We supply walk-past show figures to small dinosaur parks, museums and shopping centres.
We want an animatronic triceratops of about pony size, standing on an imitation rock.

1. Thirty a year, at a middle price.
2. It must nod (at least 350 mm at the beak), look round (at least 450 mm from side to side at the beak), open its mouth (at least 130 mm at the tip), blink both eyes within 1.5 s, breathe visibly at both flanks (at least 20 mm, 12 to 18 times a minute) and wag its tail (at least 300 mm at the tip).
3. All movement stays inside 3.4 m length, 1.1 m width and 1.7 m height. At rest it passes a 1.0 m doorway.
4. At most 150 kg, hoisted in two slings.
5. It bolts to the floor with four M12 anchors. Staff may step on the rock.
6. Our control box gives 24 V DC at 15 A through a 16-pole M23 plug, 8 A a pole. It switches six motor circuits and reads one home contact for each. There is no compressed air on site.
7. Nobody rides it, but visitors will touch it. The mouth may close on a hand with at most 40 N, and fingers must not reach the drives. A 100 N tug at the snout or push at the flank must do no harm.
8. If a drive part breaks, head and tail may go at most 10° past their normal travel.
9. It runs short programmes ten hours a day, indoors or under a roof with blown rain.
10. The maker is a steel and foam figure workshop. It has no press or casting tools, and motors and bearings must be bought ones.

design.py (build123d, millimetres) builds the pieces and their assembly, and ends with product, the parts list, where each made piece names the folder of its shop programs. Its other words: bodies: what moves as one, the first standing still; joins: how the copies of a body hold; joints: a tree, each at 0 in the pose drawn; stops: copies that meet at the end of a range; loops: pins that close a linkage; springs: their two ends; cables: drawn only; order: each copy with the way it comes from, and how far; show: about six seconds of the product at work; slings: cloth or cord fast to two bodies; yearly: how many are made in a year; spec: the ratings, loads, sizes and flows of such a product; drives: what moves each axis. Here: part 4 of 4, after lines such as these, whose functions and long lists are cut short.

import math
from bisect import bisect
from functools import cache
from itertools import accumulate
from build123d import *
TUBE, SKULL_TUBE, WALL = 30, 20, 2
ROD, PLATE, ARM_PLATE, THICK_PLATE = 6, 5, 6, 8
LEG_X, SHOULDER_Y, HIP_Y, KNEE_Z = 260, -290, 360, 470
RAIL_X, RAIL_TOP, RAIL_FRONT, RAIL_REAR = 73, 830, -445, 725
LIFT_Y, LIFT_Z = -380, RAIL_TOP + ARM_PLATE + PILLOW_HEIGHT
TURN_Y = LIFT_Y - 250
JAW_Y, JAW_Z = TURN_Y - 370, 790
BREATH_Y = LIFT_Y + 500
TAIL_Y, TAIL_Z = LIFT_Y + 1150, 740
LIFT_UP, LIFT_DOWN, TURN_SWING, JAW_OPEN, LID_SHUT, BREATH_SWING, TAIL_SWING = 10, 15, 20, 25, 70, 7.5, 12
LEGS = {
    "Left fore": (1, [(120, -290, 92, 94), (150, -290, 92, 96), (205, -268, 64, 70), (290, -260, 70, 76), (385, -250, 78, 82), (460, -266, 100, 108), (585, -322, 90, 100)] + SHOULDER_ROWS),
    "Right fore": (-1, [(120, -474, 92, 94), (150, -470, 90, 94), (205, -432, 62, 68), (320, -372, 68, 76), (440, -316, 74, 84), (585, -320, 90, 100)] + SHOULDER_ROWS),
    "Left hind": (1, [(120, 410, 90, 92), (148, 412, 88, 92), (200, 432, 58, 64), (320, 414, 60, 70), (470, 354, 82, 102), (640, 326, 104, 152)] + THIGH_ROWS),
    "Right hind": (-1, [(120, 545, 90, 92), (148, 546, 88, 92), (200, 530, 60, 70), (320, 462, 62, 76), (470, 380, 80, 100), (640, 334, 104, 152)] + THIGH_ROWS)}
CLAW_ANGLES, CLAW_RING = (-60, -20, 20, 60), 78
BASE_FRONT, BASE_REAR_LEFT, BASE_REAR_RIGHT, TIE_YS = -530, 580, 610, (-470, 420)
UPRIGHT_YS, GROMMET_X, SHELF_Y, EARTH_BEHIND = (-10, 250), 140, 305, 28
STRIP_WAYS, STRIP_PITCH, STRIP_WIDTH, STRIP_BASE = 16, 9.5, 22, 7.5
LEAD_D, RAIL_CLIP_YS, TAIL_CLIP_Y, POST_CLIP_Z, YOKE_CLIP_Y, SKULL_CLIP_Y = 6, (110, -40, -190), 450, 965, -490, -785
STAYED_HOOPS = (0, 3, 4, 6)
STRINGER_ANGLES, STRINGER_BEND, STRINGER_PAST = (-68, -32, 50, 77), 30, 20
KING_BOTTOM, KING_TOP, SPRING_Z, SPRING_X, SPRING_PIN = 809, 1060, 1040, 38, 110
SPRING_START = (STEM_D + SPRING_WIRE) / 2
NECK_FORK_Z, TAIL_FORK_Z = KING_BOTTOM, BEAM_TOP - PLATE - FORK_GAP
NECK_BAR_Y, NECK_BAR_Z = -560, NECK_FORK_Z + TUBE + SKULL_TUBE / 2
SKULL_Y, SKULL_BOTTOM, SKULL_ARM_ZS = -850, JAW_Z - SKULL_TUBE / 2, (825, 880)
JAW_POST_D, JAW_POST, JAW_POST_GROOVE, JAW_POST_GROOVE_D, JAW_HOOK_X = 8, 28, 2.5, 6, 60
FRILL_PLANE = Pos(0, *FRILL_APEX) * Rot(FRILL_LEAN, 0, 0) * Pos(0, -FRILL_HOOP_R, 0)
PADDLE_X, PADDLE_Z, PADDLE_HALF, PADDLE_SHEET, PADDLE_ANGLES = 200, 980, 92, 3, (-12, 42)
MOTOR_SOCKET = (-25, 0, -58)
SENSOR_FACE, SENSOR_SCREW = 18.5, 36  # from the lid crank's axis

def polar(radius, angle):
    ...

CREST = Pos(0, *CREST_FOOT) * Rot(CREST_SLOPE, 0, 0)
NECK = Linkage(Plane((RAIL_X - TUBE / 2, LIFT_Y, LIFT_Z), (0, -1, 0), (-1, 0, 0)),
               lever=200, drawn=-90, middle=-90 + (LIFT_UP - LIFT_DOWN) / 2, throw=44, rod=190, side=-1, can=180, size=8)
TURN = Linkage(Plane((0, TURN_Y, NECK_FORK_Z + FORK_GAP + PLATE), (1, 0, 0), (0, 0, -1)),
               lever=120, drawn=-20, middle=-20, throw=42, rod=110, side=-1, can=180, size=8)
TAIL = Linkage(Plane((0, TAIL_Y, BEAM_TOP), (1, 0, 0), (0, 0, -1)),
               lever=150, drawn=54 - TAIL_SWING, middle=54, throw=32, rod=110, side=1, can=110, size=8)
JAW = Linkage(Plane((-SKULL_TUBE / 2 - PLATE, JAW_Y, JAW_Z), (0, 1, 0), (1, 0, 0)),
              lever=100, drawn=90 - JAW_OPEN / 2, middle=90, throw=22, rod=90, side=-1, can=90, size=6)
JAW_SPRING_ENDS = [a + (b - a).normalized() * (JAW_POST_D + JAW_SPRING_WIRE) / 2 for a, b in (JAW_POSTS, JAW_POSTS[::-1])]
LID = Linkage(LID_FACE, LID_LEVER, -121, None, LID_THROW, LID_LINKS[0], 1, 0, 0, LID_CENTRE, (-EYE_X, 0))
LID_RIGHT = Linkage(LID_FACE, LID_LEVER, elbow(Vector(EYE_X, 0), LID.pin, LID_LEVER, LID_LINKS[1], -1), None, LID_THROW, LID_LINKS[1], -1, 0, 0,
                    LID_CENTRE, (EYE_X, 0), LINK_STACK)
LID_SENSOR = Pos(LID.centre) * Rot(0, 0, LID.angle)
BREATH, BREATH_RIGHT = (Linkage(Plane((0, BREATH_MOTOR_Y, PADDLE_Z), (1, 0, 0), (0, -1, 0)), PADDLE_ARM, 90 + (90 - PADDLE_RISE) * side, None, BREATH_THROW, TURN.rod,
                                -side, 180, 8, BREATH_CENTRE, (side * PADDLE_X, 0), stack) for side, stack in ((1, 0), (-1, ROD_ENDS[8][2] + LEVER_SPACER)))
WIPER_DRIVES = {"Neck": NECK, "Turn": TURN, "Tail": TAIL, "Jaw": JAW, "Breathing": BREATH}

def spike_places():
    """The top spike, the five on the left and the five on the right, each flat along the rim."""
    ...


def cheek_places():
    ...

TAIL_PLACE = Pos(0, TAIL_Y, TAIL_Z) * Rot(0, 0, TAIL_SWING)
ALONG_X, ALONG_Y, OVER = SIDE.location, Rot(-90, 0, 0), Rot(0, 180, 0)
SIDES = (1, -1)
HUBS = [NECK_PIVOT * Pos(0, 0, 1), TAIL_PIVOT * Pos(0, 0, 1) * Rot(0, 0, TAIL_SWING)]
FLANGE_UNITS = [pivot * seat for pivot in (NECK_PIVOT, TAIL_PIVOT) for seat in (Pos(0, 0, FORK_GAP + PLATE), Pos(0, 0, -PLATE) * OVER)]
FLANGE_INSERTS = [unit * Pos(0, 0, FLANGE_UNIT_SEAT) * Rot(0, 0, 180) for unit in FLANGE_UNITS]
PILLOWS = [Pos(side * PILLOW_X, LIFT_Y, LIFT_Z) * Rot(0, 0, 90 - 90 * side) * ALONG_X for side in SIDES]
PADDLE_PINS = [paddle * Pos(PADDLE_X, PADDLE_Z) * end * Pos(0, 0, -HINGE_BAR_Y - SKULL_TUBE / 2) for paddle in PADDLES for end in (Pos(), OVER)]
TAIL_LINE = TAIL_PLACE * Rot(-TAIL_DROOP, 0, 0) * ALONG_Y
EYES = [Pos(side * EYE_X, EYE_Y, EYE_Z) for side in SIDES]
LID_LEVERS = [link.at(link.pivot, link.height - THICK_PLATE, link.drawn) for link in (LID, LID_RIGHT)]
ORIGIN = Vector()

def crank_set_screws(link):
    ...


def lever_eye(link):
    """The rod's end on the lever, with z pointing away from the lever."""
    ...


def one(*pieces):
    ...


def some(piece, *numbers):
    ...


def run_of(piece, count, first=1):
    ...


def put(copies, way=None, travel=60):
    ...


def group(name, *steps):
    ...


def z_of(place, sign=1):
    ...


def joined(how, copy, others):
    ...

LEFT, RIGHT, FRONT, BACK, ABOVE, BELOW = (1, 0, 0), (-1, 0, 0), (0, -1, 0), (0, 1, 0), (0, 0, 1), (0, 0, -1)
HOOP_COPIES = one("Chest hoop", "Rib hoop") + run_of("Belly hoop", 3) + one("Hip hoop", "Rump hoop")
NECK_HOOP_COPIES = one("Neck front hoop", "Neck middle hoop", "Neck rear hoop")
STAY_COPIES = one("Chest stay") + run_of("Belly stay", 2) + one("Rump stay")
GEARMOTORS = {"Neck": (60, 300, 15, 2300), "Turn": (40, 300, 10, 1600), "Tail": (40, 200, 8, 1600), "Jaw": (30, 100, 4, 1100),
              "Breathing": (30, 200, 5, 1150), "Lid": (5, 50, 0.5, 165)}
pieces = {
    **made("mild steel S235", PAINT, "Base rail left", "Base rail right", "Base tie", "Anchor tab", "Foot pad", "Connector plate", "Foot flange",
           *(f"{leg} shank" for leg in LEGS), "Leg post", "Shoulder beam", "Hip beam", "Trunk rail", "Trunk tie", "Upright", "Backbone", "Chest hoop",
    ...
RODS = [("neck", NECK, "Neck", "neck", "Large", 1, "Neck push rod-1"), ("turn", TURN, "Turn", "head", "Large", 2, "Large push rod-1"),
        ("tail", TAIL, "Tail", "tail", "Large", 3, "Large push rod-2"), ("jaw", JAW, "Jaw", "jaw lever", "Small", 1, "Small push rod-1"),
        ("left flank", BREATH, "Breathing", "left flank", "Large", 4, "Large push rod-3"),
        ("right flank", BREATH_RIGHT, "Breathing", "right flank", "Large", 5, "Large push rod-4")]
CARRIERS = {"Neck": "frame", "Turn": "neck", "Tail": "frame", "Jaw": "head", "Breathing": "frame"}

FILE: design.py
bodies = {
    "frame": one("Base rail left", "Tail skin left", "Tail skin right"),
    "neck": one("King post", "King post cap", "Lift shaft", "Neck lever", "Yoke arm", "Neck bar", "Yoke top plate", "Pivot plate", "Turn motor",
                "Neck front stay", "Neck rear stay", "Neck foam left", "Neck foam right", "Neck skin left", "Neck skin right")
    + NECK_HOOP_COPIES + run_of("Neck stringer", 4) + ["Anchor bar-2"] + run_of("Stop pin", 2) + run_of("Pillow bearing ring", 2) + run_of("Ring set screw", 4) + run_of("Flange unit", 2)
    + run_of("Flange bolt", 4) + run_of("Bearing nut", 4, 5) + run_of("Motor screw", 3, 4) + run_of("Large cable tie", 2, 7),
    "head": one("Pivot hub", "Pivot shaft", "Hub bolt", "Hub nut", "Turn lever", "Skull post", "Snout tube", "Forehead tube", "Throat tube", "Brow bar",
                "Nose stem", "Frill spine", "Frill hoop", "Skull guard", "Jaw motor plate", "Jaw block", "Lid motor plate", "Lid motor", "Jaw motor",
                "Snout brace", "Palate guard", "Lid sensor", "Sensor screw", "Small cable tie", "Frill strip",
                "Head foam left", "Head foam right", "Upper beak", "Brow horn left", "Brow horn right", "Nose horn")
    + [copy for piece in ("Flange bearing ring", "Skull arm", "Horn stem", "Horn screw", "Jaw bush", "Eye bracket", "Eye", "Cheek point", "Frill saddle", "Guard screw")
       for copy in run_of(piece, 2)]
    + run_of("Ring set screw", 4, 5) + run_of("Lid motor screw", 4) + run_of("Eye screw", 4) + run_of("Motor screw", 3, 10) + run_of("Frill spike", 11),
    "jaw lever": one("Jaw lever", "Jaw post", "Jaw pin", "Jaw pin clip", "Jaw spring"),
    "jaw": one("Jaw spring arm", "Jaw arm", "Jaw plate", "Jaw foam", "Lower beak", "Tongue") + ["Jaw post-2"],
    "left lid": one("Lid shaft", "Eyelid left", "Lid pin", "Lid lever", "Link screw") + ["Lid set screw-2"],
    "right lid": ["Lid shaft-2", "Eyelid right-1", "Lid pin-2", "Lid lever-2", "Link screw-2", "Lid set screw-3"],
    "left flank": one("Paddle", "Paddle arm") + run_of("Paddle lug", 2),
    "right flank": ["Paddle-2", "Paddle arm-2"] + run_of("Paddle lug", 2, 3),
    "tail": ["Pivot hub-2", "Pivot shaft-2", "Hub bolt-2", "Hub nut-2"] + run_of("Flange bearing ring", 2, 3) + run_of("Ring set screw", 4, 9)
    + one("Tail lever", "Tail tube", "Tail foam left", "Tail foam right", *(f"Tail {kind} {k}" for kind in ("ring", "strap") for k in "ABCD")),
    "lid crank": one("Lid motor output", "Lid crank", "Lid set screw", "Lid crank screw"),
    "lid link": one("Lid link"), "long lid link": one("Long lid link")}
CRANK_PINS = [*([f"Large crank spacer-{k}", f"Large crank screw-{k}"] for k in (1, 2, 3)), ["Jaw crank spacer-1", "Jaw crank screw-1"],
              ["Large crank spacer-4", "Large lever spacer-6", "Breathing crank screw-1"]]
for k, (name, pin) in enumerate(zip(WIPER_DRIVES, CRANK_PINS), 1):
    bodies[f"{name.lower()} crank"] = one(f"{name} motor output", f"{name} crank") + run_of("Crank set screw", 2, 2 * k - 1) + pin
for name, link, motor, rocker, size, k, rod in RODS:
    bodies[f"{name} rod"] = [rod] + run_of(f"{size} rod end", 2, 2 * k - 1) + run_of(f"{size} jam nut", 2, 2 * k - 1)
    bodies[f"{motor.lower()} crank"] += [f"{size} rod end ball-{2 * k - 1}"]
    bodies[rocker] += [f"{size} rod end ball-{2 * k}", f"{size} lever spacer-{k}", f"{size} lever screw-{k}"]


def hinge(name, on, moves, at, axis, span=None):
    return {"name": name, "type": "hinge", "on": on, "moves": moves, "at": list(at), "axis": list(axis), **({"range": span} if span else {})}


# Each crank turns on in one direction and so sets its joint's swing, which passes the range by up to 0.5 degrees (eyelids 2.5)
# The lift stop and the stop pins are met only if a rod fails.
joints = [
    hinge("neck lift", "frame", "neck", (0, LIFT_Y, LIFT_Z), RIGHT, [-LIFT_DOWN, LIFT_UP]),
    hinge("head turn", "neck", "head", (0, TURN_Y, LIFT_Z), ABOVE, [-TURN_SWING, TURN_SWING]),
    hinge("jaw", "head", "jaw lever", (0, JAW_Y, JAW_Z), LEFT, [0, JAW_OPEN]),
    hinge("jaw give", "jaw lever", "jaw", (0, JAW_Y, JAW_Z), LEFT, [0, JAW_OPEN]),  # only when something is in the mouth
    hinge("eyelids", "head", "left lid", EYES[0].position, BACK, [0, LID_SHUT]),
    hinge("right lid", "head", "right lid", EYES[1].position, FRONT),  # swings as far as the left one, on the same crank
    hinge("breathing", "frame", "left flank", (PADDLE_X, BREATH_Y, PADDLE_Z), FRONT, [0, BREATH_SWING]),
    hinge("right flank", "frame", "right flank", (-PADDLE_X, BREATH_Y, PADDLE_Z), BACK),  # swings as far as the left one, on the same crank
    hinge("tail sway", "frame", "tail", (0, TAIL_Y, TAIL_Z), BELOW, [0, 2 * TAIL_SWING]),
    *(hinge(f"{name.lower()} crank", CARRIERS[name], f"{name.lower()} crank", link.crank().position, link.face.z_dir) for name, link in WIPER_DRIVES.items()),
    *(hinge(f"{name} rod", f"{motor.lower()} crank", f"{name} rod", link.eyes()[0].position, link.face.z_dir) for name, link, motor, *_ in RODS),
    hinge("lid crank", "head", "lid crank", LID.crank().position, BACK),
    hinge("lid link", "lid crank", "lid link", LID.eyes()[0].position, BACK),
    hinge("long lid link", "lid crank", "long lid link", LID_RIGHT.eyes()[0].position, BACK)]
loops = [{"between": [f"{name} rod", rocker], "at": list(link.eyes()[1].position), "axis": list(link.face.z_dir)} for name, link, _, rocker, *_ in RODS]
loops += [{"between": pair, "at": list(link.eyes()[1].position), "axis": list(BACK)}
          for pair, link in ((["lid link", "left lid"], LID), (["long lid link", "right lid"], LID_RIGHT))]

LOCKED = {**{f"{name} crank-1": pin[-1:] + run_of("Crank set screw", 2, 2 * k + 1) for k, (name, pin) in enumerate(zip(WIPER_DRIVES, CRANK_PINS))},
          **{f"{name} motor-1": run_of("Motor screw", 3, 3 * k + 1) for k, name in enumerate(WIPER_DRIVES)},
          **{lever: [f"{size} lever screw-{k}"] for lever, (*_, size, k, _) in
             zip(one("Neck lever", "Turn lever", "Tail lever", "Jaw lever") + run_of("Paddle arm", 2), RODS)},
          **{f"Lid lever-{k}": [f"Link screw-{k}", f"Lid set screw-{k + 1}"] for k in (1, 2)},
          **{f"Eye bracket-{k}": run_of("Eye screw", 2, 2 * k - 1) for k in (1, 2)},
          "Lid motor-1": run_of("Lid motor screw", 4), "Lid crank-1": one("Lid crank screw", "Lid set screw"), "Lid motor plate-1": one("Sensor screw"),
          "Brow bar-1": run_of("Horn screw", 2), "Jaw block-1": run_of("Guard screw", 2)}

# Welds are MIG fillets and tacks (309L wire at the stainless guard); each closed hoop is butt-welded at its ends.
# Foam and the skin's hems take contact adhesive; horns, lids and their cross pins take epoxy.
# Foam is glued wherever it lies on steel or foam of its own body; only the main faces are listed
# For service the seam over a drive is cut open, then glued, stitched and covered with silicone again.
joins = [
    *(j for piece, screws in LOCKED.items() for j in joined("glue", piece, screws)),
    *joined("weld", "Base rail left-1", run_of("Base tie", 2) + some("Foot pad", 1, 3) + one("Connector plate")),
    *joined("weld", "Base rail right-1", run_of("Base tie", 2) + some("Foot pad", 2, 4)),
    *joined("weld", "Base tie-1", run_of("Anchor tab", 2)), *joined("weld", "Base tie-2", run_of("Anchor tab", 2, 3)),
    *(j for k, leg in enumerate(LEGS, 1) for j in joined("weld", f"{leg} shank-1", [f"Foot flange-{k}", f"Leg post-{k}"])),
    *joined("weld", "Shoulder beam-1", run_of("Leg post", 2) + one("Lift stop")), *joined("weld", "Hip beam-1", run_of("Leg post", 2, 3)),
    *(j for k in (1, 2) for j in joined("weld", f"Trunk rail-{k}", run_of("Trunk tie", 2) + [f"Bearing pad-{k}"]
                                        + one("Shoulder beam", "Hip beam", "Terminal shelf", "Breathing motor plate", "Tail motor plate"))),
    *(j for k in (1, 2) for j in joined("weld", f"Upright-{k}", [f"Trunk tie-{k}", "Backbone-1", f"Hinge bar-{k}"])),
    ["Trunk rail-1", "Neck motor plate-1", "weld"], ["Upright-1", "Anchor bar-1", "weld"], *joined("weld", "Backbone-1", run_of("Belly hoop", 3)),
    *(j for stringer in run_of("Stringer", 8) for j in joined("weld", stringer, HOOP_COPIES)),
    *(j for stay, k in zip(STAY_COPIES, STAYED_HOOPS) for j in joined("weld", stay, [HOOP_COPIES[k], *run_of("Trunk rail", 2)])),
    *joined("weld", "Drop tube-1", ["Tail motor plate-1", "Pivot plate-2"]),
    *(j for k in (1, 2) for j in joined("weld", f"Pivot plate-{k}", run_of("Stop pin", 2, 2 * k - 1))),
    *joined("weld", "King post-1", one("Lift shaft", "King post cap", "Yoke arm", "Yoke top plate") + ["Anchor bar-2"]), ["King post cap-1", "Neck lever-1", "weld"],
    *joined("weld", "Yoke arm-1", one("Pivot plate", "Neck bar")), ["Neck bar-1", "Neck middle hoop-1", "weld"],
    *joined("weld", "Neck front stay-1", one("Yoke top plate", "Neck front hoop")), *joined("weld", "Neck rear stay-1", one("King post", "Neck rear hoop")),
    *(j for stringer in run_of("Neck stringer", 4) for j in joined("weld", stringer, NECK_HOOP_COPIES)),
    *joined("weld", "Pivot hub-1", one("Turn lever") + run_of("Skull arm", 2)),
    *joined("weld", "Skull post-1", run_of("Skull arm", 2) + one("Snout tube", "Forehead tube", "Throat tube", "Frill spine")),
    *joined("weld", "Snout tube-1", one("Nose stem", "Jaw motor plate", "Lid motor plate")), *joined("weld", "Throat tube-1", one("Jaw block", "Jaw motor plate")),
    *joined("weld", "Forehead tube-1", one("Brow bar", "Skull guard", "Lid motor plate")), *joined("weld", "Brow bar-1", run_of("Eye bracket", 2)),
    ["Frill spine-1", "Frill hoop-1", "weld"], *(j for saddle in run_of("Frill saddle", 2) for j in joined("weld", saddle, one("Frill spine", "Frill hoop"))),
    *joined("weld", "Snout brace-1", one("Snout tube", "Throat tube")), *joined("weld", "Jaw plate-1", one("Jaw spring arm", "Jaw arm")),
    ["Jaw lever-1", "Jaw post-1", "weld"], ["Jaw spring arm-1", "Jaw post-2", "weld"],
    *(j for k in (1, 2) for j in joined("weld", f"Paddle-{k}", run_of("Paddle lug", 2, 2 * k - 1) + [f"Paddle arm-{k}"])),
    *joined("weld", "Pivot hub-2", one("Tail lever", "Tail tube")), *(["Tail tube-1", f"Tail strap {k}-1", "weld"] for k in "ABCD"),
    *([f"Tail ring {k}-1", f"Tail strap {k}-1", "weld"] for k in "ABCD"),
    *joined("press", "Jaw block-1", run_of("Jaw bush", 2)),
    *(j for k, side in enumerate(("left", "right"), 1) for j in joined("glue", f"Lid shaft-{k}", [f"Eyelid {side}-1", f"Lid pin-{k}"])),
    *([grommet, "Hip beam-1", "snap"] for grommet in run_of("Hip grommet", 2)), ["Base grommet-1", "Base rail left-1", "snap"],
    *([f"Large cable tie-{k}", on, "tie"] for k, on in enumerate(some("Trunk rail", 2, 2, 2, 2, 1, 1) + one("King post", "Yoke arm"), 1)),
    ["Small cable tie-1", "Skull arm-2", "tie"], *([plug, "Rock-1", "press"] for plug in run_of("Rock plug", 4)),
    *joined("glue", "Rock-1", one("Base rail left", "Base rail right")),
    *([f"{link} foam left-1", f"{link} foam right-1", "glue"] for link in ("Trunk", "Neck", "Head", "Tail")),
    *([f"{link} skin left-1", f"{link} skin right-1", "sew"] for link in ("Neck", "Tail")),
    *(j for side in ("left", "right") for j in (
        *joined("glue", f"Trunk foam {side}-1", one("Shoulder beam", "Hip beam") + run_of("Chest strip", 2) + run_of("Groin strip", 2)),
        *joined("glue", f"Neck foam {side}-1", NECK_HOOP_COPIES), *joined("glue", f"Tail foam {side}-1", one("Tail tube", *(f"Tail ring {k}" for k in "ABCD"))),
        *joined("glue", f"Neck skin {side}-1", one(f"Head foam {side}", f"Trunk foam {side}")),
        *joined("glue", f"Tail skin {side}-1", one(f"Tail foam {side}", f"Trunk foam {side}")),
        *joined("glue", f"Head foam {side}-1", one("Snout tube", "Frill spine", "Palate guard", "Frill strip", "Upper beak", f"Brow horn {side}")))),
    *(j for leg in LEGS for j in (*joined("glue", f"{leg} outer foam-1", one(f"{leg} shank", f"{leg} inner foam")), [f"{leg} inner foam-1", f"{leg} shank-1", "glue"])),
    *([f"Claw-{4 * i + k}", f"{leg} {'outer' if angle * side > 0 else 'inner'} foam-1", "glue"]
      for i, (leg, (side, _)) in enumerate(LEGS.items()) for k, angle in enumerate(CLAW_ANGLES, 1)),
    *joined("glue", "Head foam left-1", run_of("Frill spike", 6) + ["Cheek point-1"]), *joined("glue", "Head foam right-1", run_of("Frill spike", 5, 7) + ["Cheek point-2"]),
    ["Brow horn left-1", "Horn stem-1", "glue"], ["Brow horn right-1", "Horn stem-2", "glue"], ["Nose horn-1", "Nose stem-1", "glue"],
    *joined("glue", "Jaw plate-1", one("Jaw foam", "Lower beak", "Tongue")), *joined("glue", "Jaw foam-1", one("Jaw spring arm", "Jaw arm", "Lower beak"))]


def motor_steps(name, path=None):
    """A motor and its screws; path leads it in between the hoops."""
    k, link, unit = list(WIPER_DRIVES).index(name), WIPER_DRIVES[name], one(f"{name} motor", f"{name} motor output")
    return [{"put": unit, "path": path} if path else put(unit, -link.face.z_dir, 120), put(run_of("Motor screw", 3, 3 * k + 1), link.face.z_dir, 20)]


def key_steps(name):
    first = 2 * list(WIPER_DRIVES).index(name) + 1
    return [put(f"Crank set screw-{k}", z_of(place), 12) for k, place in enumerate(crank_set_screws(WIPER_DRIVES[name]), first)]


def drive_steps(name, path=None):
    return [*motor_steps(name, path), put(f"{name} crank-1", WIPER_DRIVES[name].face.z_dir, 17), *key_steps(name)]


def rod_group(index):
    name, link, _, _, size, k, rod = RODS[index]
    steps = [put(rod)]
    for n, eye in enumerate(link.eyes(), 2 * k - 1):
        steps += [put(f"{size} jam nut-{n}", -eye.x_axis.direction, 25), put([f"{size} rod end-{n}", f"{size} rod end ball-{n}"], -eye.x_axis.direction, 25)]
    return group(f"{name} rod", *steps)


def linkage_steps(index, way=None, path=None):
    """A push rod is screwed together, laid on its spacers and screwed to lever and crank."""
    (name, link, _, _, size, k, _), (spacer, screw) = RODS[index], CRANK_PINS[index]
    return [put(spacer, link.face.z_dir, 10), rod_group(index), put(f"{size} lever spacer-{k}", z_of(lever_eye(link)), 10),
            {"put": [f"@{name} rod"], "path": path} if path else put(f"@{name} rod", way or link.face.z_dir, 25),
            put(f"{size} lever screw-{k}", z_of(lever_eye(link)), 28), put(screw, link.face.z_dir, 34)]


def paddle_steps(k, side):
    link, n = RODS[3 + k][1], RODS[3 + k][5]
    return [group(f"paddle {k}", put(f"Paddle-{k}"), put(run_of("Paddle lug", 2, 2 * k - 1) + [f"Paddle arm-{k}"], (-side, 0, 0))), put(f"@paddle {k}", (side, 0, 0), 350),
            *({"put": [f"Paddle pin-{pin}"], "path": [z_of(PADDLE_PINS[pin - 1], -60), [200 * side, 0, 0]]} for pin in (2 * k - 1, 2 * k)),
            put(run_of("Paddle pin clip", 2, 2 * k - 1), BELOW, 20),
            put(f"Large lever spacer-{n}", ABOVE, 25), put(f"Large lever screw-{n}", z_of(lever_eye(link)), 28)]


def eye_steps(k, name, side):
    """An eye is put together with its lid on the bench, and screwed to its bracket; its lever is clamped with the lid open."""
    return [group(f"{name} eye", put(f"Eye-{k}"), put(f"Eyelid {name}-1", ABOVE), put(f"Lid shaft-{k}", BACK), put(f"Lid pin-{k}", BELOW, 20)),
            put(f"@{name} eye", (side, 0, 0)), put(run_of("Eye screw", 2, 2 * k - 1), (side, 0, 0), 20),
            put(f"Lid lever-{k}", BACK, 20), put(f"Lid set screw-{k + 1}", -LID_LEVERS[k - 1].x_axis.direction, 8)]


def flange_unit_steps(k):
    out = FLANGE_UNITS[k - 1]
    return [put([f"Flange unit-{k}", f"Flange bearing ring-{k}"], z_of(out)), put(run_of("Flange bolt", 2, 2 * k - 1), z_of(out), 40),
            put(run_of("Bearing nut", 2, 2 * k + 3), z_of(out, -1), 20)]


def set_screw_steps(k):
    ring = (PILLOWS + FLANGE_INSERTS)[k - 1]
    return [put(f"Ring set screw-{n}", z_of(ring * Rot(0, 0, angle) * ALONG_Y), 12) for n, angle in enumerate((-60, 60), 2 * k - 1)]


def pivot_steps(k):
    way = HUBS[k - 1].x_axis.direction
    return [put(f"Pivot shaft-{k}", BELOW, 220), put(f"Hub bolt-{k}", way, 50), put(f"Hub nut-{k}", -way, 20), *set_screw_steps(2 * k + 1), *set_screw_steps(2 * k + 2)]


TAILWARD, TAIL_LEFT = z_of(TAIL_LINE), TAIL_PLACE.x_axis.direction
# Each weldment is primed before anything is screwed or glued to it. The springs are drawn onto their bars with a puller, at 290 N.
# The silicone is brushed on last, over the whole hide and into the mouth, so that it covers every seam and hem.
# The figure is hoisted in two broad slings under chest and groin, below the frame's cross beams. The rock's plugs go in on site, over the floor anchors.
order = [
    put("Base rail left-1"), put(run_of("Base tie", 2), RIGHT), put("Base rail right-1", RIGHT), put(run_of("Anchor tab", 4), ABOVE),
    put(run_of("Foot pad", 4), ABOVE), put("Connector plate-1", BACK), put("Connector-1", BACK), put("Base grommet-1", ABOVE), put("Rock-1", ABOVE, 100),
    group("trunk frame", put("Trunk rail-1"), put(run_of("Trunk tie", 2), RIGHT), put("Trunk rail-2", RIGHT), put(run_of("Upright", 2), ABOVE),
          put("Backbone-1", ABOVE), put("Anchor bar-1", LEFT, 120), put("Hinge bar-1", BACK), put("Hinge bar-2", FRONT),
          put(run_of("Bearing pad", 2) + one("Breathing motor plate", "Terminal shelf"), ABOVE), put(one("Neck motor plate", "Tail motor plate"), BELOW),
          put(HOOP_COPIES[:4], FRONT, 500), put(HOOP_COPIES[4:], BACK, 600), put(STAY_COPIES, LEFT, 600),
          *(put(f"Stringer-{k}", (side * polar(1, angle).X, 0, polar(1, angle).Y), 120)
            for k, (side, angle) in enumerate(((side, angle) for side in SIDES for angle in STRINGER_ANGLES), 1)),
          put(one("Shoulder beam", "Hip beam"), LEFT, 600), put(one("Lift stop", "Drop tube"), BELOW), put("Pivot plate-2", BELOW),
          put(run_of("Stop pin", 2, 3), BELOW, 80), put(run_of("Leg post", 4), BELOW), put(one(*(f"{leg} shank" for leg in LEGS)), BELOW),
          put(run_of("Foot flange", 4), BELOW)),
    put("@trunk frame", ABOVE, 100), put(run_of("Foot washer", 16), ABOVE, 30), put(run_of("Foot bolt", 16), ABOVE, 30),
    {"put": ["Hip grommet-2"], "path": [[0, 0, 10], [40, 0, 0]]}, put(one("Hip grommet", "Terminal strip", "Earth lug"), ABOVE, 30),
    put(run_of("Strip screw", 2) + one("Earth screw"), ABOVE, 30),
    *drive_steps("Neck", [[36, 0, 0], [0, 230, 0], [0, 0, 90], [350, 0, 0]]),
    *motor_steps("Breathing", [[0, 34, 0], [-450, 0, 0]]), *drive_steps("Tail", [[0, 0, 45], [0, 420, 0]]),
    group("yoke", put("King post-1"), put("Lift shaft-1", LEFT, 200), put("King post cap-1", BELOW), put("Neck lever-1", BELOW),
          put("Yoke arm-1", FRONT), put("Pivot plate-1", BELOW), put(run_of("Stop pin", 2) + one("Neck bar"), ABOVE), put("Yoke top plate-1", ABOVE, 150),
          put("Anchor bar-2", LEFT, 200), put(one("Neck front stay", "Neck rear stay"), FRONT), put(NECK_HOOP_COPIES, FRONT, 320),
          *(put(run_of("Neck stringer", 2, first), inward, 20) for first, inward in ((1, RIGHT), (3, LEFT))),
          *flange_unit_steps(1), *flange_unit_steps(2), *drive_steps("Turn"),
          *({"put": [f"Pillow block-{k}", f"Pillow bearing ring-{k}"], "path": [[38 * side, 0, 0], [0, 150, 0]]} for k, side in enumerate(SIDES, 1)),
          *set_screw_steps(1), *set_screw_steps(2)),
    {"put": ["@yoke"], "path": [[0, 0, 110], [0, -300, 0]]}, put(run_of("Pillow washer", 4), ABOVE, 20), put(run_of("Bearing bolt", 4), ABOVE, 40), put(run_of("Bearing nut", 4), BELOW, 20),
    *linkage_steps(0, path=[[0, 0, -50], [0, 405, 0], [0, 0, -250], [400, 0, 0]]),
    group("jaw lever", put("Jaw lever-1"), put("Jaw post-1", LEFT)),
    group("jaw frame", put("Jaw plate-1"), put("Jaw spring arm-1", LEFT), put("Jaw arm-1", RIGHT), put("Jaw post-2", LEFT), put("@jaw lever", RIGHT, 30)),
    group("skull", put("Pivot hub-1"), put("Turn lever-1", ABOVE), put(run_of("Skull arm", 2), FRONT), put("Skull post-1", FRONT),
          put(one("Snout tube", "Forehead tube", "Throat tube"), FRONT), put("Jaw block-1", FRONT), put(one("Brow bar", "Nose stem", "Skull guard"), ABOVE),
          put(run_of("Eye bracket", 2), BELOW), put("Jaw motor plate-1", RIGHT), put(one("Lid motor plate", "Snout brace"), LEFT),
          put("Frill spine-1", BACK), put("Frill hoop-1", BACK), put(run_of("Frill saddle", 2), z_of(CREST)),
          put("Jaw bush-1", LEFT), put("Jaw bush-2", RIGHT),
          put(one("Lid motor", "Lid motor output"), FRONT), put(run_of("Lid motor screw", 4) + one("Lid sensor"), BACK, 20), put(one("Lid crank", "Sensor screw"), BACK, 20),
          put("Lid set screw-1", -LID.crank().x_axis.direction, 8), *eye_steps(1, "left", 1), *eye_steps(2, "right", -1),
          put("Lid link-1", BACK, 20), put("Long lid link-1", BACK, 20), put(run_of("Link screw", 2) + one("Lid crank screw"), BACK, 20), *drive_steps("Jaw"),
          put("@jaw frame", FRONT, 120), put("Jaw pin-1", RIGHT, 110), put("Jaw pin clip-1", FRONT, 20), *linkage_steps(3, BELOW), put("Jaw spring-1", LEFT, 30),
          put("Palate guard-1", FRONT), put(run_of("Guard screw", 2), ABOVE, 20)),
    put("@skull", FRONT, 200), *pivot_steps(1), *linkage_steps(1, LEFT), put("Balance spring-1", LEFT, 40), put("Balance spring-2", RIGHT, 40),
    rod_group(4), rod_group(5),
    group("breathing crank", put("Breathing crank-1"),
          *(put(copy, FRONT) for copy in ("Large crank spacer-4", "@left flank rod", "Large lever spacer-6", "@right flank rod", "Breathing crank screw-1"))),
    {"put": ["@breathing crank"], "path": [[0, -17, 0], [400, 0, 0]]}, *key_steps("Breathing"), *paddle_steps(1, 1), *paddle_steps(2, -1),
    *flange_unit_steps(3), *flange_unit_steps(4),
    *(group(f"tail frame {k}", put(f"Tail strap {k}-1"), put(f"Tail ring {k}-1", TAILWARD)) for k in "ABCD"),
    group("tail", put("Pivot hub-2"), put("Tail lever-1", ABOVE), put("Tail tube-1", TAILWARD), *(put(f"@tail frame {k}", TAILWARD, 520) for k in "ABCD")),
    put("@tail", BACK, 220), *pivot_steps(2), *linkage_steps(2),
    {"put": run_of("Large cable tie", 8) + one("Small cable tie"), "in_place": "tied"},
    put("Neck foam left-1", LEFT, 400), put("Neck foam right-1", RIGHT, 400), put("Neck skin left-1", LEFT, 400), put("Neck skin right-1", RIGHT, 400),
    put("Trunk foam left-1", LEFT, 400), put("Trunk foam right-1", RIGHT, 400),
    *(put([f"Chest strip-{k}", f"Groin strip-{k}"], BELOW, 120) for k in (1, 2)),
    *(step for leg, (side, _) in LEGS.items() for step in (put(f"{leg} inner foam-1", (-side, 0, 0), 25), put(f"{leg} outer foam-1", (side, 0, 0), 150))),
    put("Tail skin left-1", LEFT, 250), put("Tail skin right-1", RIGHT, 250), put("Tail foam left-1", TAIL_LEFT, 250), put("Tail foam right-1", -TAIL_LEFT, 250),
    put("Jaw foam-1", BELOW, 100), put("Lower beak-1", FRONT, 130), put("Tongue-1", ABOVE, 50), put("Head foam left-1", LEFT, 400), put("Head foam right-1", RIGHT, 400),
    put("Upper beak-1", FRONT, 100), put(run_of("Horn stem", 2), ABOVE), put(run_of("Horn screw", 2), ABOVE, 100), put("Frill strip-1", -FRILL_PLANE.y_axis.direction),
    put(one("Brow horn left", "Brow horn right", "Nose horn"), ABOVE, 110),
    *(put(f"Frill spike-{k}", z_of(place), 40) for k, place in enumerate(spike_places(), 1)),
    *(put(f"Cheek point-{k}", z_of(place), 50) for k, place in enumerate(cheek_places(), 1)),
    *(put(some("Claw", *range(k, 17, 4)), polar(1, angle - 90), 45) for k, angle in enumerate(CLAW_ANGLES, 1)),
    put(run_of("Rock plug", 4), ABOVE, 30)]


def cable(d, *stretches):
    """A cable through stretches of (body, points); each point is passed toward its neighbours."""
    spots = [(body, Vector(p)) for body, points in stretches for p in points]
    ways = [(b[1] - a[1]).normalized() for a, b in zip(spots, spots[1:])]
    return {"d": d, "finish": "black rubber",
            "through": [[body, list(p), list((a + b).normalized())] for (body, p), a, b in zip(spots, ways[:1] + ways, ways + ways[-1:])]}


def into_socket(link, lead=25):
    return [(link.motor * Pos(MOTOR_SOCKET) * Pos(0, 0, -d)).position for d in (lead, 0)]


TERMINAL_Z, STRIP_FRONT, STRIP_REAR = RAIL_TOP + PLATE + STRIP_BASE, SHELF_Y - STRIP_WIDTH / 2, SHELF_Y + STRIP_WIDTH / 2
LID_PLUG = [(LID.motor * Pos(x, 0, -13)).position for x in (74, 62)]
LEAD_X, LEAD_Z = RAIL_X + (TUBE + LEAD_D) / 2, RAIL_TOP - TUBE / 2


def along_the_rail(side, k, ties=3):
    """From the terminal strip over a rail and through the ties on its outer side; k counts the leads from below."""
    x, z = side * (7 - 2 * k) * STRIP_PITCH, LEAD_Z + (k - 1) * LEAD_D
    return [(x, STRIP_FRONT, TERMINAL_Z), (x + 3 * side, 270, TERMINAL_Z), (side * LEAD_X, 232 - 20 * k, RAIL_TOP + 7),
            (side * (LEAD_X + 1), 175 - 14 * k, z + 1), *((side * LEAD_X, y, z) for y in (*RAIL_CLIP_YS[:ties], RAIL_CLIP_YS[ties - 1] - 14))]


def to_the_head(k):
    """A slack loop over the lift shaft, the tie on the yoke, a slack loop round the turn axis, and the tie on the skull."""
    out, up, beside = 8 * (k - 1), LEAD_D * (0.5 - k), -(TUBE + LEAD_D) / 2
    yoke, skull = NECK_FORK_Z + TUBE / 2 + up, SKULL_ARM_ZS[1] + up
    return [("frame", [*along_the_rail(-1, k), (k - 95, -240, 826), (out - 86, -285, 880), (out - 72, -338, 942)]),
            ("neck", [(out - 56, -392, 915), (out - 34, -425, 855), (beside - 5, -460, yoke + 2), (beside, YOKE_CLIP_Y, yoke), (-25, -525, yoke),
                      (-66, NECK_BAR_Y, yoke), (-110, -600, yoke + 14), (-118, -652, skull - 14)]),
            ("head", [(-74, -706, skull), (-22, -748, skull), (-(SKULL_TUBE + LEAD_D) / 2, SKULL_CLIP_Y, skull)])]


# One rail: 24 V DC, 15 A, from the control box, which also holds the fuses, motor relays, sound, infrared input, and the stop button with its contactor.
# The box, its speaker, its sensor and their leads on the floor stand apart and are left out
# Multicore 16 x 1 mm2, connector (8 A a pin) to terminal strip: six switched motor lines, six home contacts, three returns, frame earth.
# Channel 1 neck 2.5 A, 2 turn 1.7 A, 3 jaw 1.3 A, 4 lids 0.2 A, 5 breathing 1.3 A, 6 tail 1.7 A; stalled, each takes 2.5 times that.
# Each motor has one four-core lead from the strip: two cores for the armature, two for its home contact. There are no brakes, encoders or fans.
# The lid motor has no contact of its own: the lid sensor's lead joins those two cores at the motor's plug.
# The cores fan out to their own ways of the strip; each cable is drawn ending at one place
cables = [
    cable(11, ("frame", [(LEG_X, BASE_REAR_LEFT + PLATE - 14, 20), (LEG_X, 456, 11), (LEG_X, 431, 20), (LEG_X, 420, 46), (LEG_X, 410, 125),
                         *((x, HIP_Y, z) for x, z in ((LEG_X, KNEE_Z), (LEG_X - 3, 728), (LEG_X + 2, 757), (LEG_X - 8, 781), (LEG_X - 32, 790),
                                                      (GROMMET_X + 34, 770), (GROMMET_X + 9, 779), (GROMMET_X - 1, 804))),
                         (GROMMET_X - 8, HIP_Y + 12, 850), (88, HIP_Y + 30, 876), (62, 358, TERMINAL_Z + 3), (62, STRIP_REAR, TERMINAL_Z)])),
    cable(2.5, ("frame", [(33, STRIP_REAR, TERMINAL_Z), (28, STRIP_REAR + 13, TERMINAL_Z - 2), (14, SHELF_Y + EARTH_BEHIND, RAIL_TOP + PLATE + 2)])),
    cable(LEAD_D, ("frame", [*along_the_rail(1, 1, 2), (LEAD_X + 6, -85, 808), (150, -170, 750), *into_socket(NECK)])),
    cable(LEAD_D, ("frame", [(24, STRIP_FRONT, TERMINAL_Z), (24, 268, TERMINAL_Z), *into_socket(BREATH)])),
    cable(LEAD_D, ("frame", [(-62, STRIP_REAR, TERMINAL_Z), (-65, 340, TERMINAL_Z), (-LEAD_X, 380, RAIL_TOP + 7), (-LEAD_X - 1, 420, LEAD_Z + 3),
                             (-LEAD_X, TAIL_CLIP_Y, LEAD_Z), (-LEAD_X - 1, 480, LEAD_Z + 3), (-88, 520, 848), (-25, 585, 912), *into_socket(TAIL)])),
    cable(LEAD_D, ("frame", [*along_the_rail(-1, 2), (-LEAD_X + 1, -230, 837), (-76, -255, 895), (-54, -285, 940), (-36, -322, 915)]),
          ("neck", [(-34, -360, 902), (-32, LIFT_Y + 2, 928), (-(TUBE + LEAD_D) / 2, LIFT_Y, POST_CLIP_Z), (-20, -390, 997), (5, -440, 1028), (62, -480, 1036),
                    *into_socket(TURN, 20)])),
    cable(LEAD_D, *to_the_head(1), ("head", [(-24, -820, 874), (-70, -845, 858), (-110, -875, 856), *into_socket(JAW)])),
    cable(4, *to_the_head(0), ("head", [(-14, -808, 895), (-16, -822, 940), (-17, -850, 964), (-17, -900, 966), (-30, -935, 972), (-46, -948, 992), *LID_PLUG])),
    cable(2.5, ("head", [*((LID.at(ORIGIN, 1.5 * PLATE) * LID_SENSOR * Pos(SENSOR_FACE + out, 0)).position for out in (24, 30)),
                         (90, -936, 978), (60, -950, 972), (-10, -956, 976), (-32, -954, 992), LID_PLUG[1]]))]


def drive(joint, name, link, share=1):
    """Torque and speed at the joint in mid-stroke, where the linkage gives least torque."""
    _, ratio, torque, _ = GEARMOTORS[name]
    gain = link.lever / link.throw
    return {"joint": joint, "by": one(f"{name} motor", f"{name} motor output"), "rated": round(share * torque * gain, 1),
            "peak": round(2.5 * share * torque * gain, 1), "speed": round(6 * 3000 / ratio / gain)}


product = {
    "name": "Animatronic triceratops",
    "yearly": 30,
    "pieces": pieces, "bodies": bodies, "joins": joins, "joints": joints, "loops": loops, "order": order, "cables": cables,
    "drives": [drive("neck lift", "Neck", NECK), drive("head turn", "Turn", TURN), drive("jaw", "Jaw", JAW), drive("eyelids", "Lid", LID),
               drive("breathing", "Breathing", BREATH, share=0.5), drive("tail sway", "Tail", TAIL)],
    "springs": [{"copy": f"Balance spring-{k}", "from": ["frame", [side * SPRING_X, UPRIGHT_YS[0] - SPRING_START, SPRING_Z]],
                 "to": ["neck", [side * SPRING_X, LIFT_Y + SPRING_START, SPRING_Z]]} for k, side in enumerate(SIDES, 1)]
    # The jaw spring holds 3.2 N m shut and 5.3 N m wide open; less the jaw's weight, the corner of the mouth bites with 23 N.
    + [{"copy": "Jaw spring-1", **{end: [body, [JAW_HOOK_X, JAW_Y + p.X, JAW_Z + p.Y]] for end, body, p in zip(("from", "to"), ("jaw lever", "jaw"), JAW_SPRING_ENDS)}}],
    "stops": [{"joint": "jaw give", "at": at, "between": ["Jaw post-1", "Jaw spring arm-1"]} for at in (0, JAW_OPEN)],
    "slings": [[f"{link} skin {side}-1", "frame", body] for link, body in (("Neck", "head"), ("Tail", "tail")) for side in ("left", "right")],
    "show": [
        {"move": {"neck lift": 9, "head turn": 18, "breathing": 7, "tail sway": 22}, "seconds": 1.8},
        {"move": {"jaw": 25}, "seconds": 0.9},
        {"move": {"head turn": -18, "neck lift": -13, "jaw": 4, "breathing": 0, "tail sway": 2}, "seconds": 2.4},
        {"move": {"eyelids": 70}, "seconds": 0.5},
        {"move": {"eyelids": 0, "neck lift": 0, "head turn": 0, "jaw": 0, "tail sway": 0}, "seconds": 1.4}],
    "spec": {"grams": 115000, "volts": 24, "watts": 205},
}
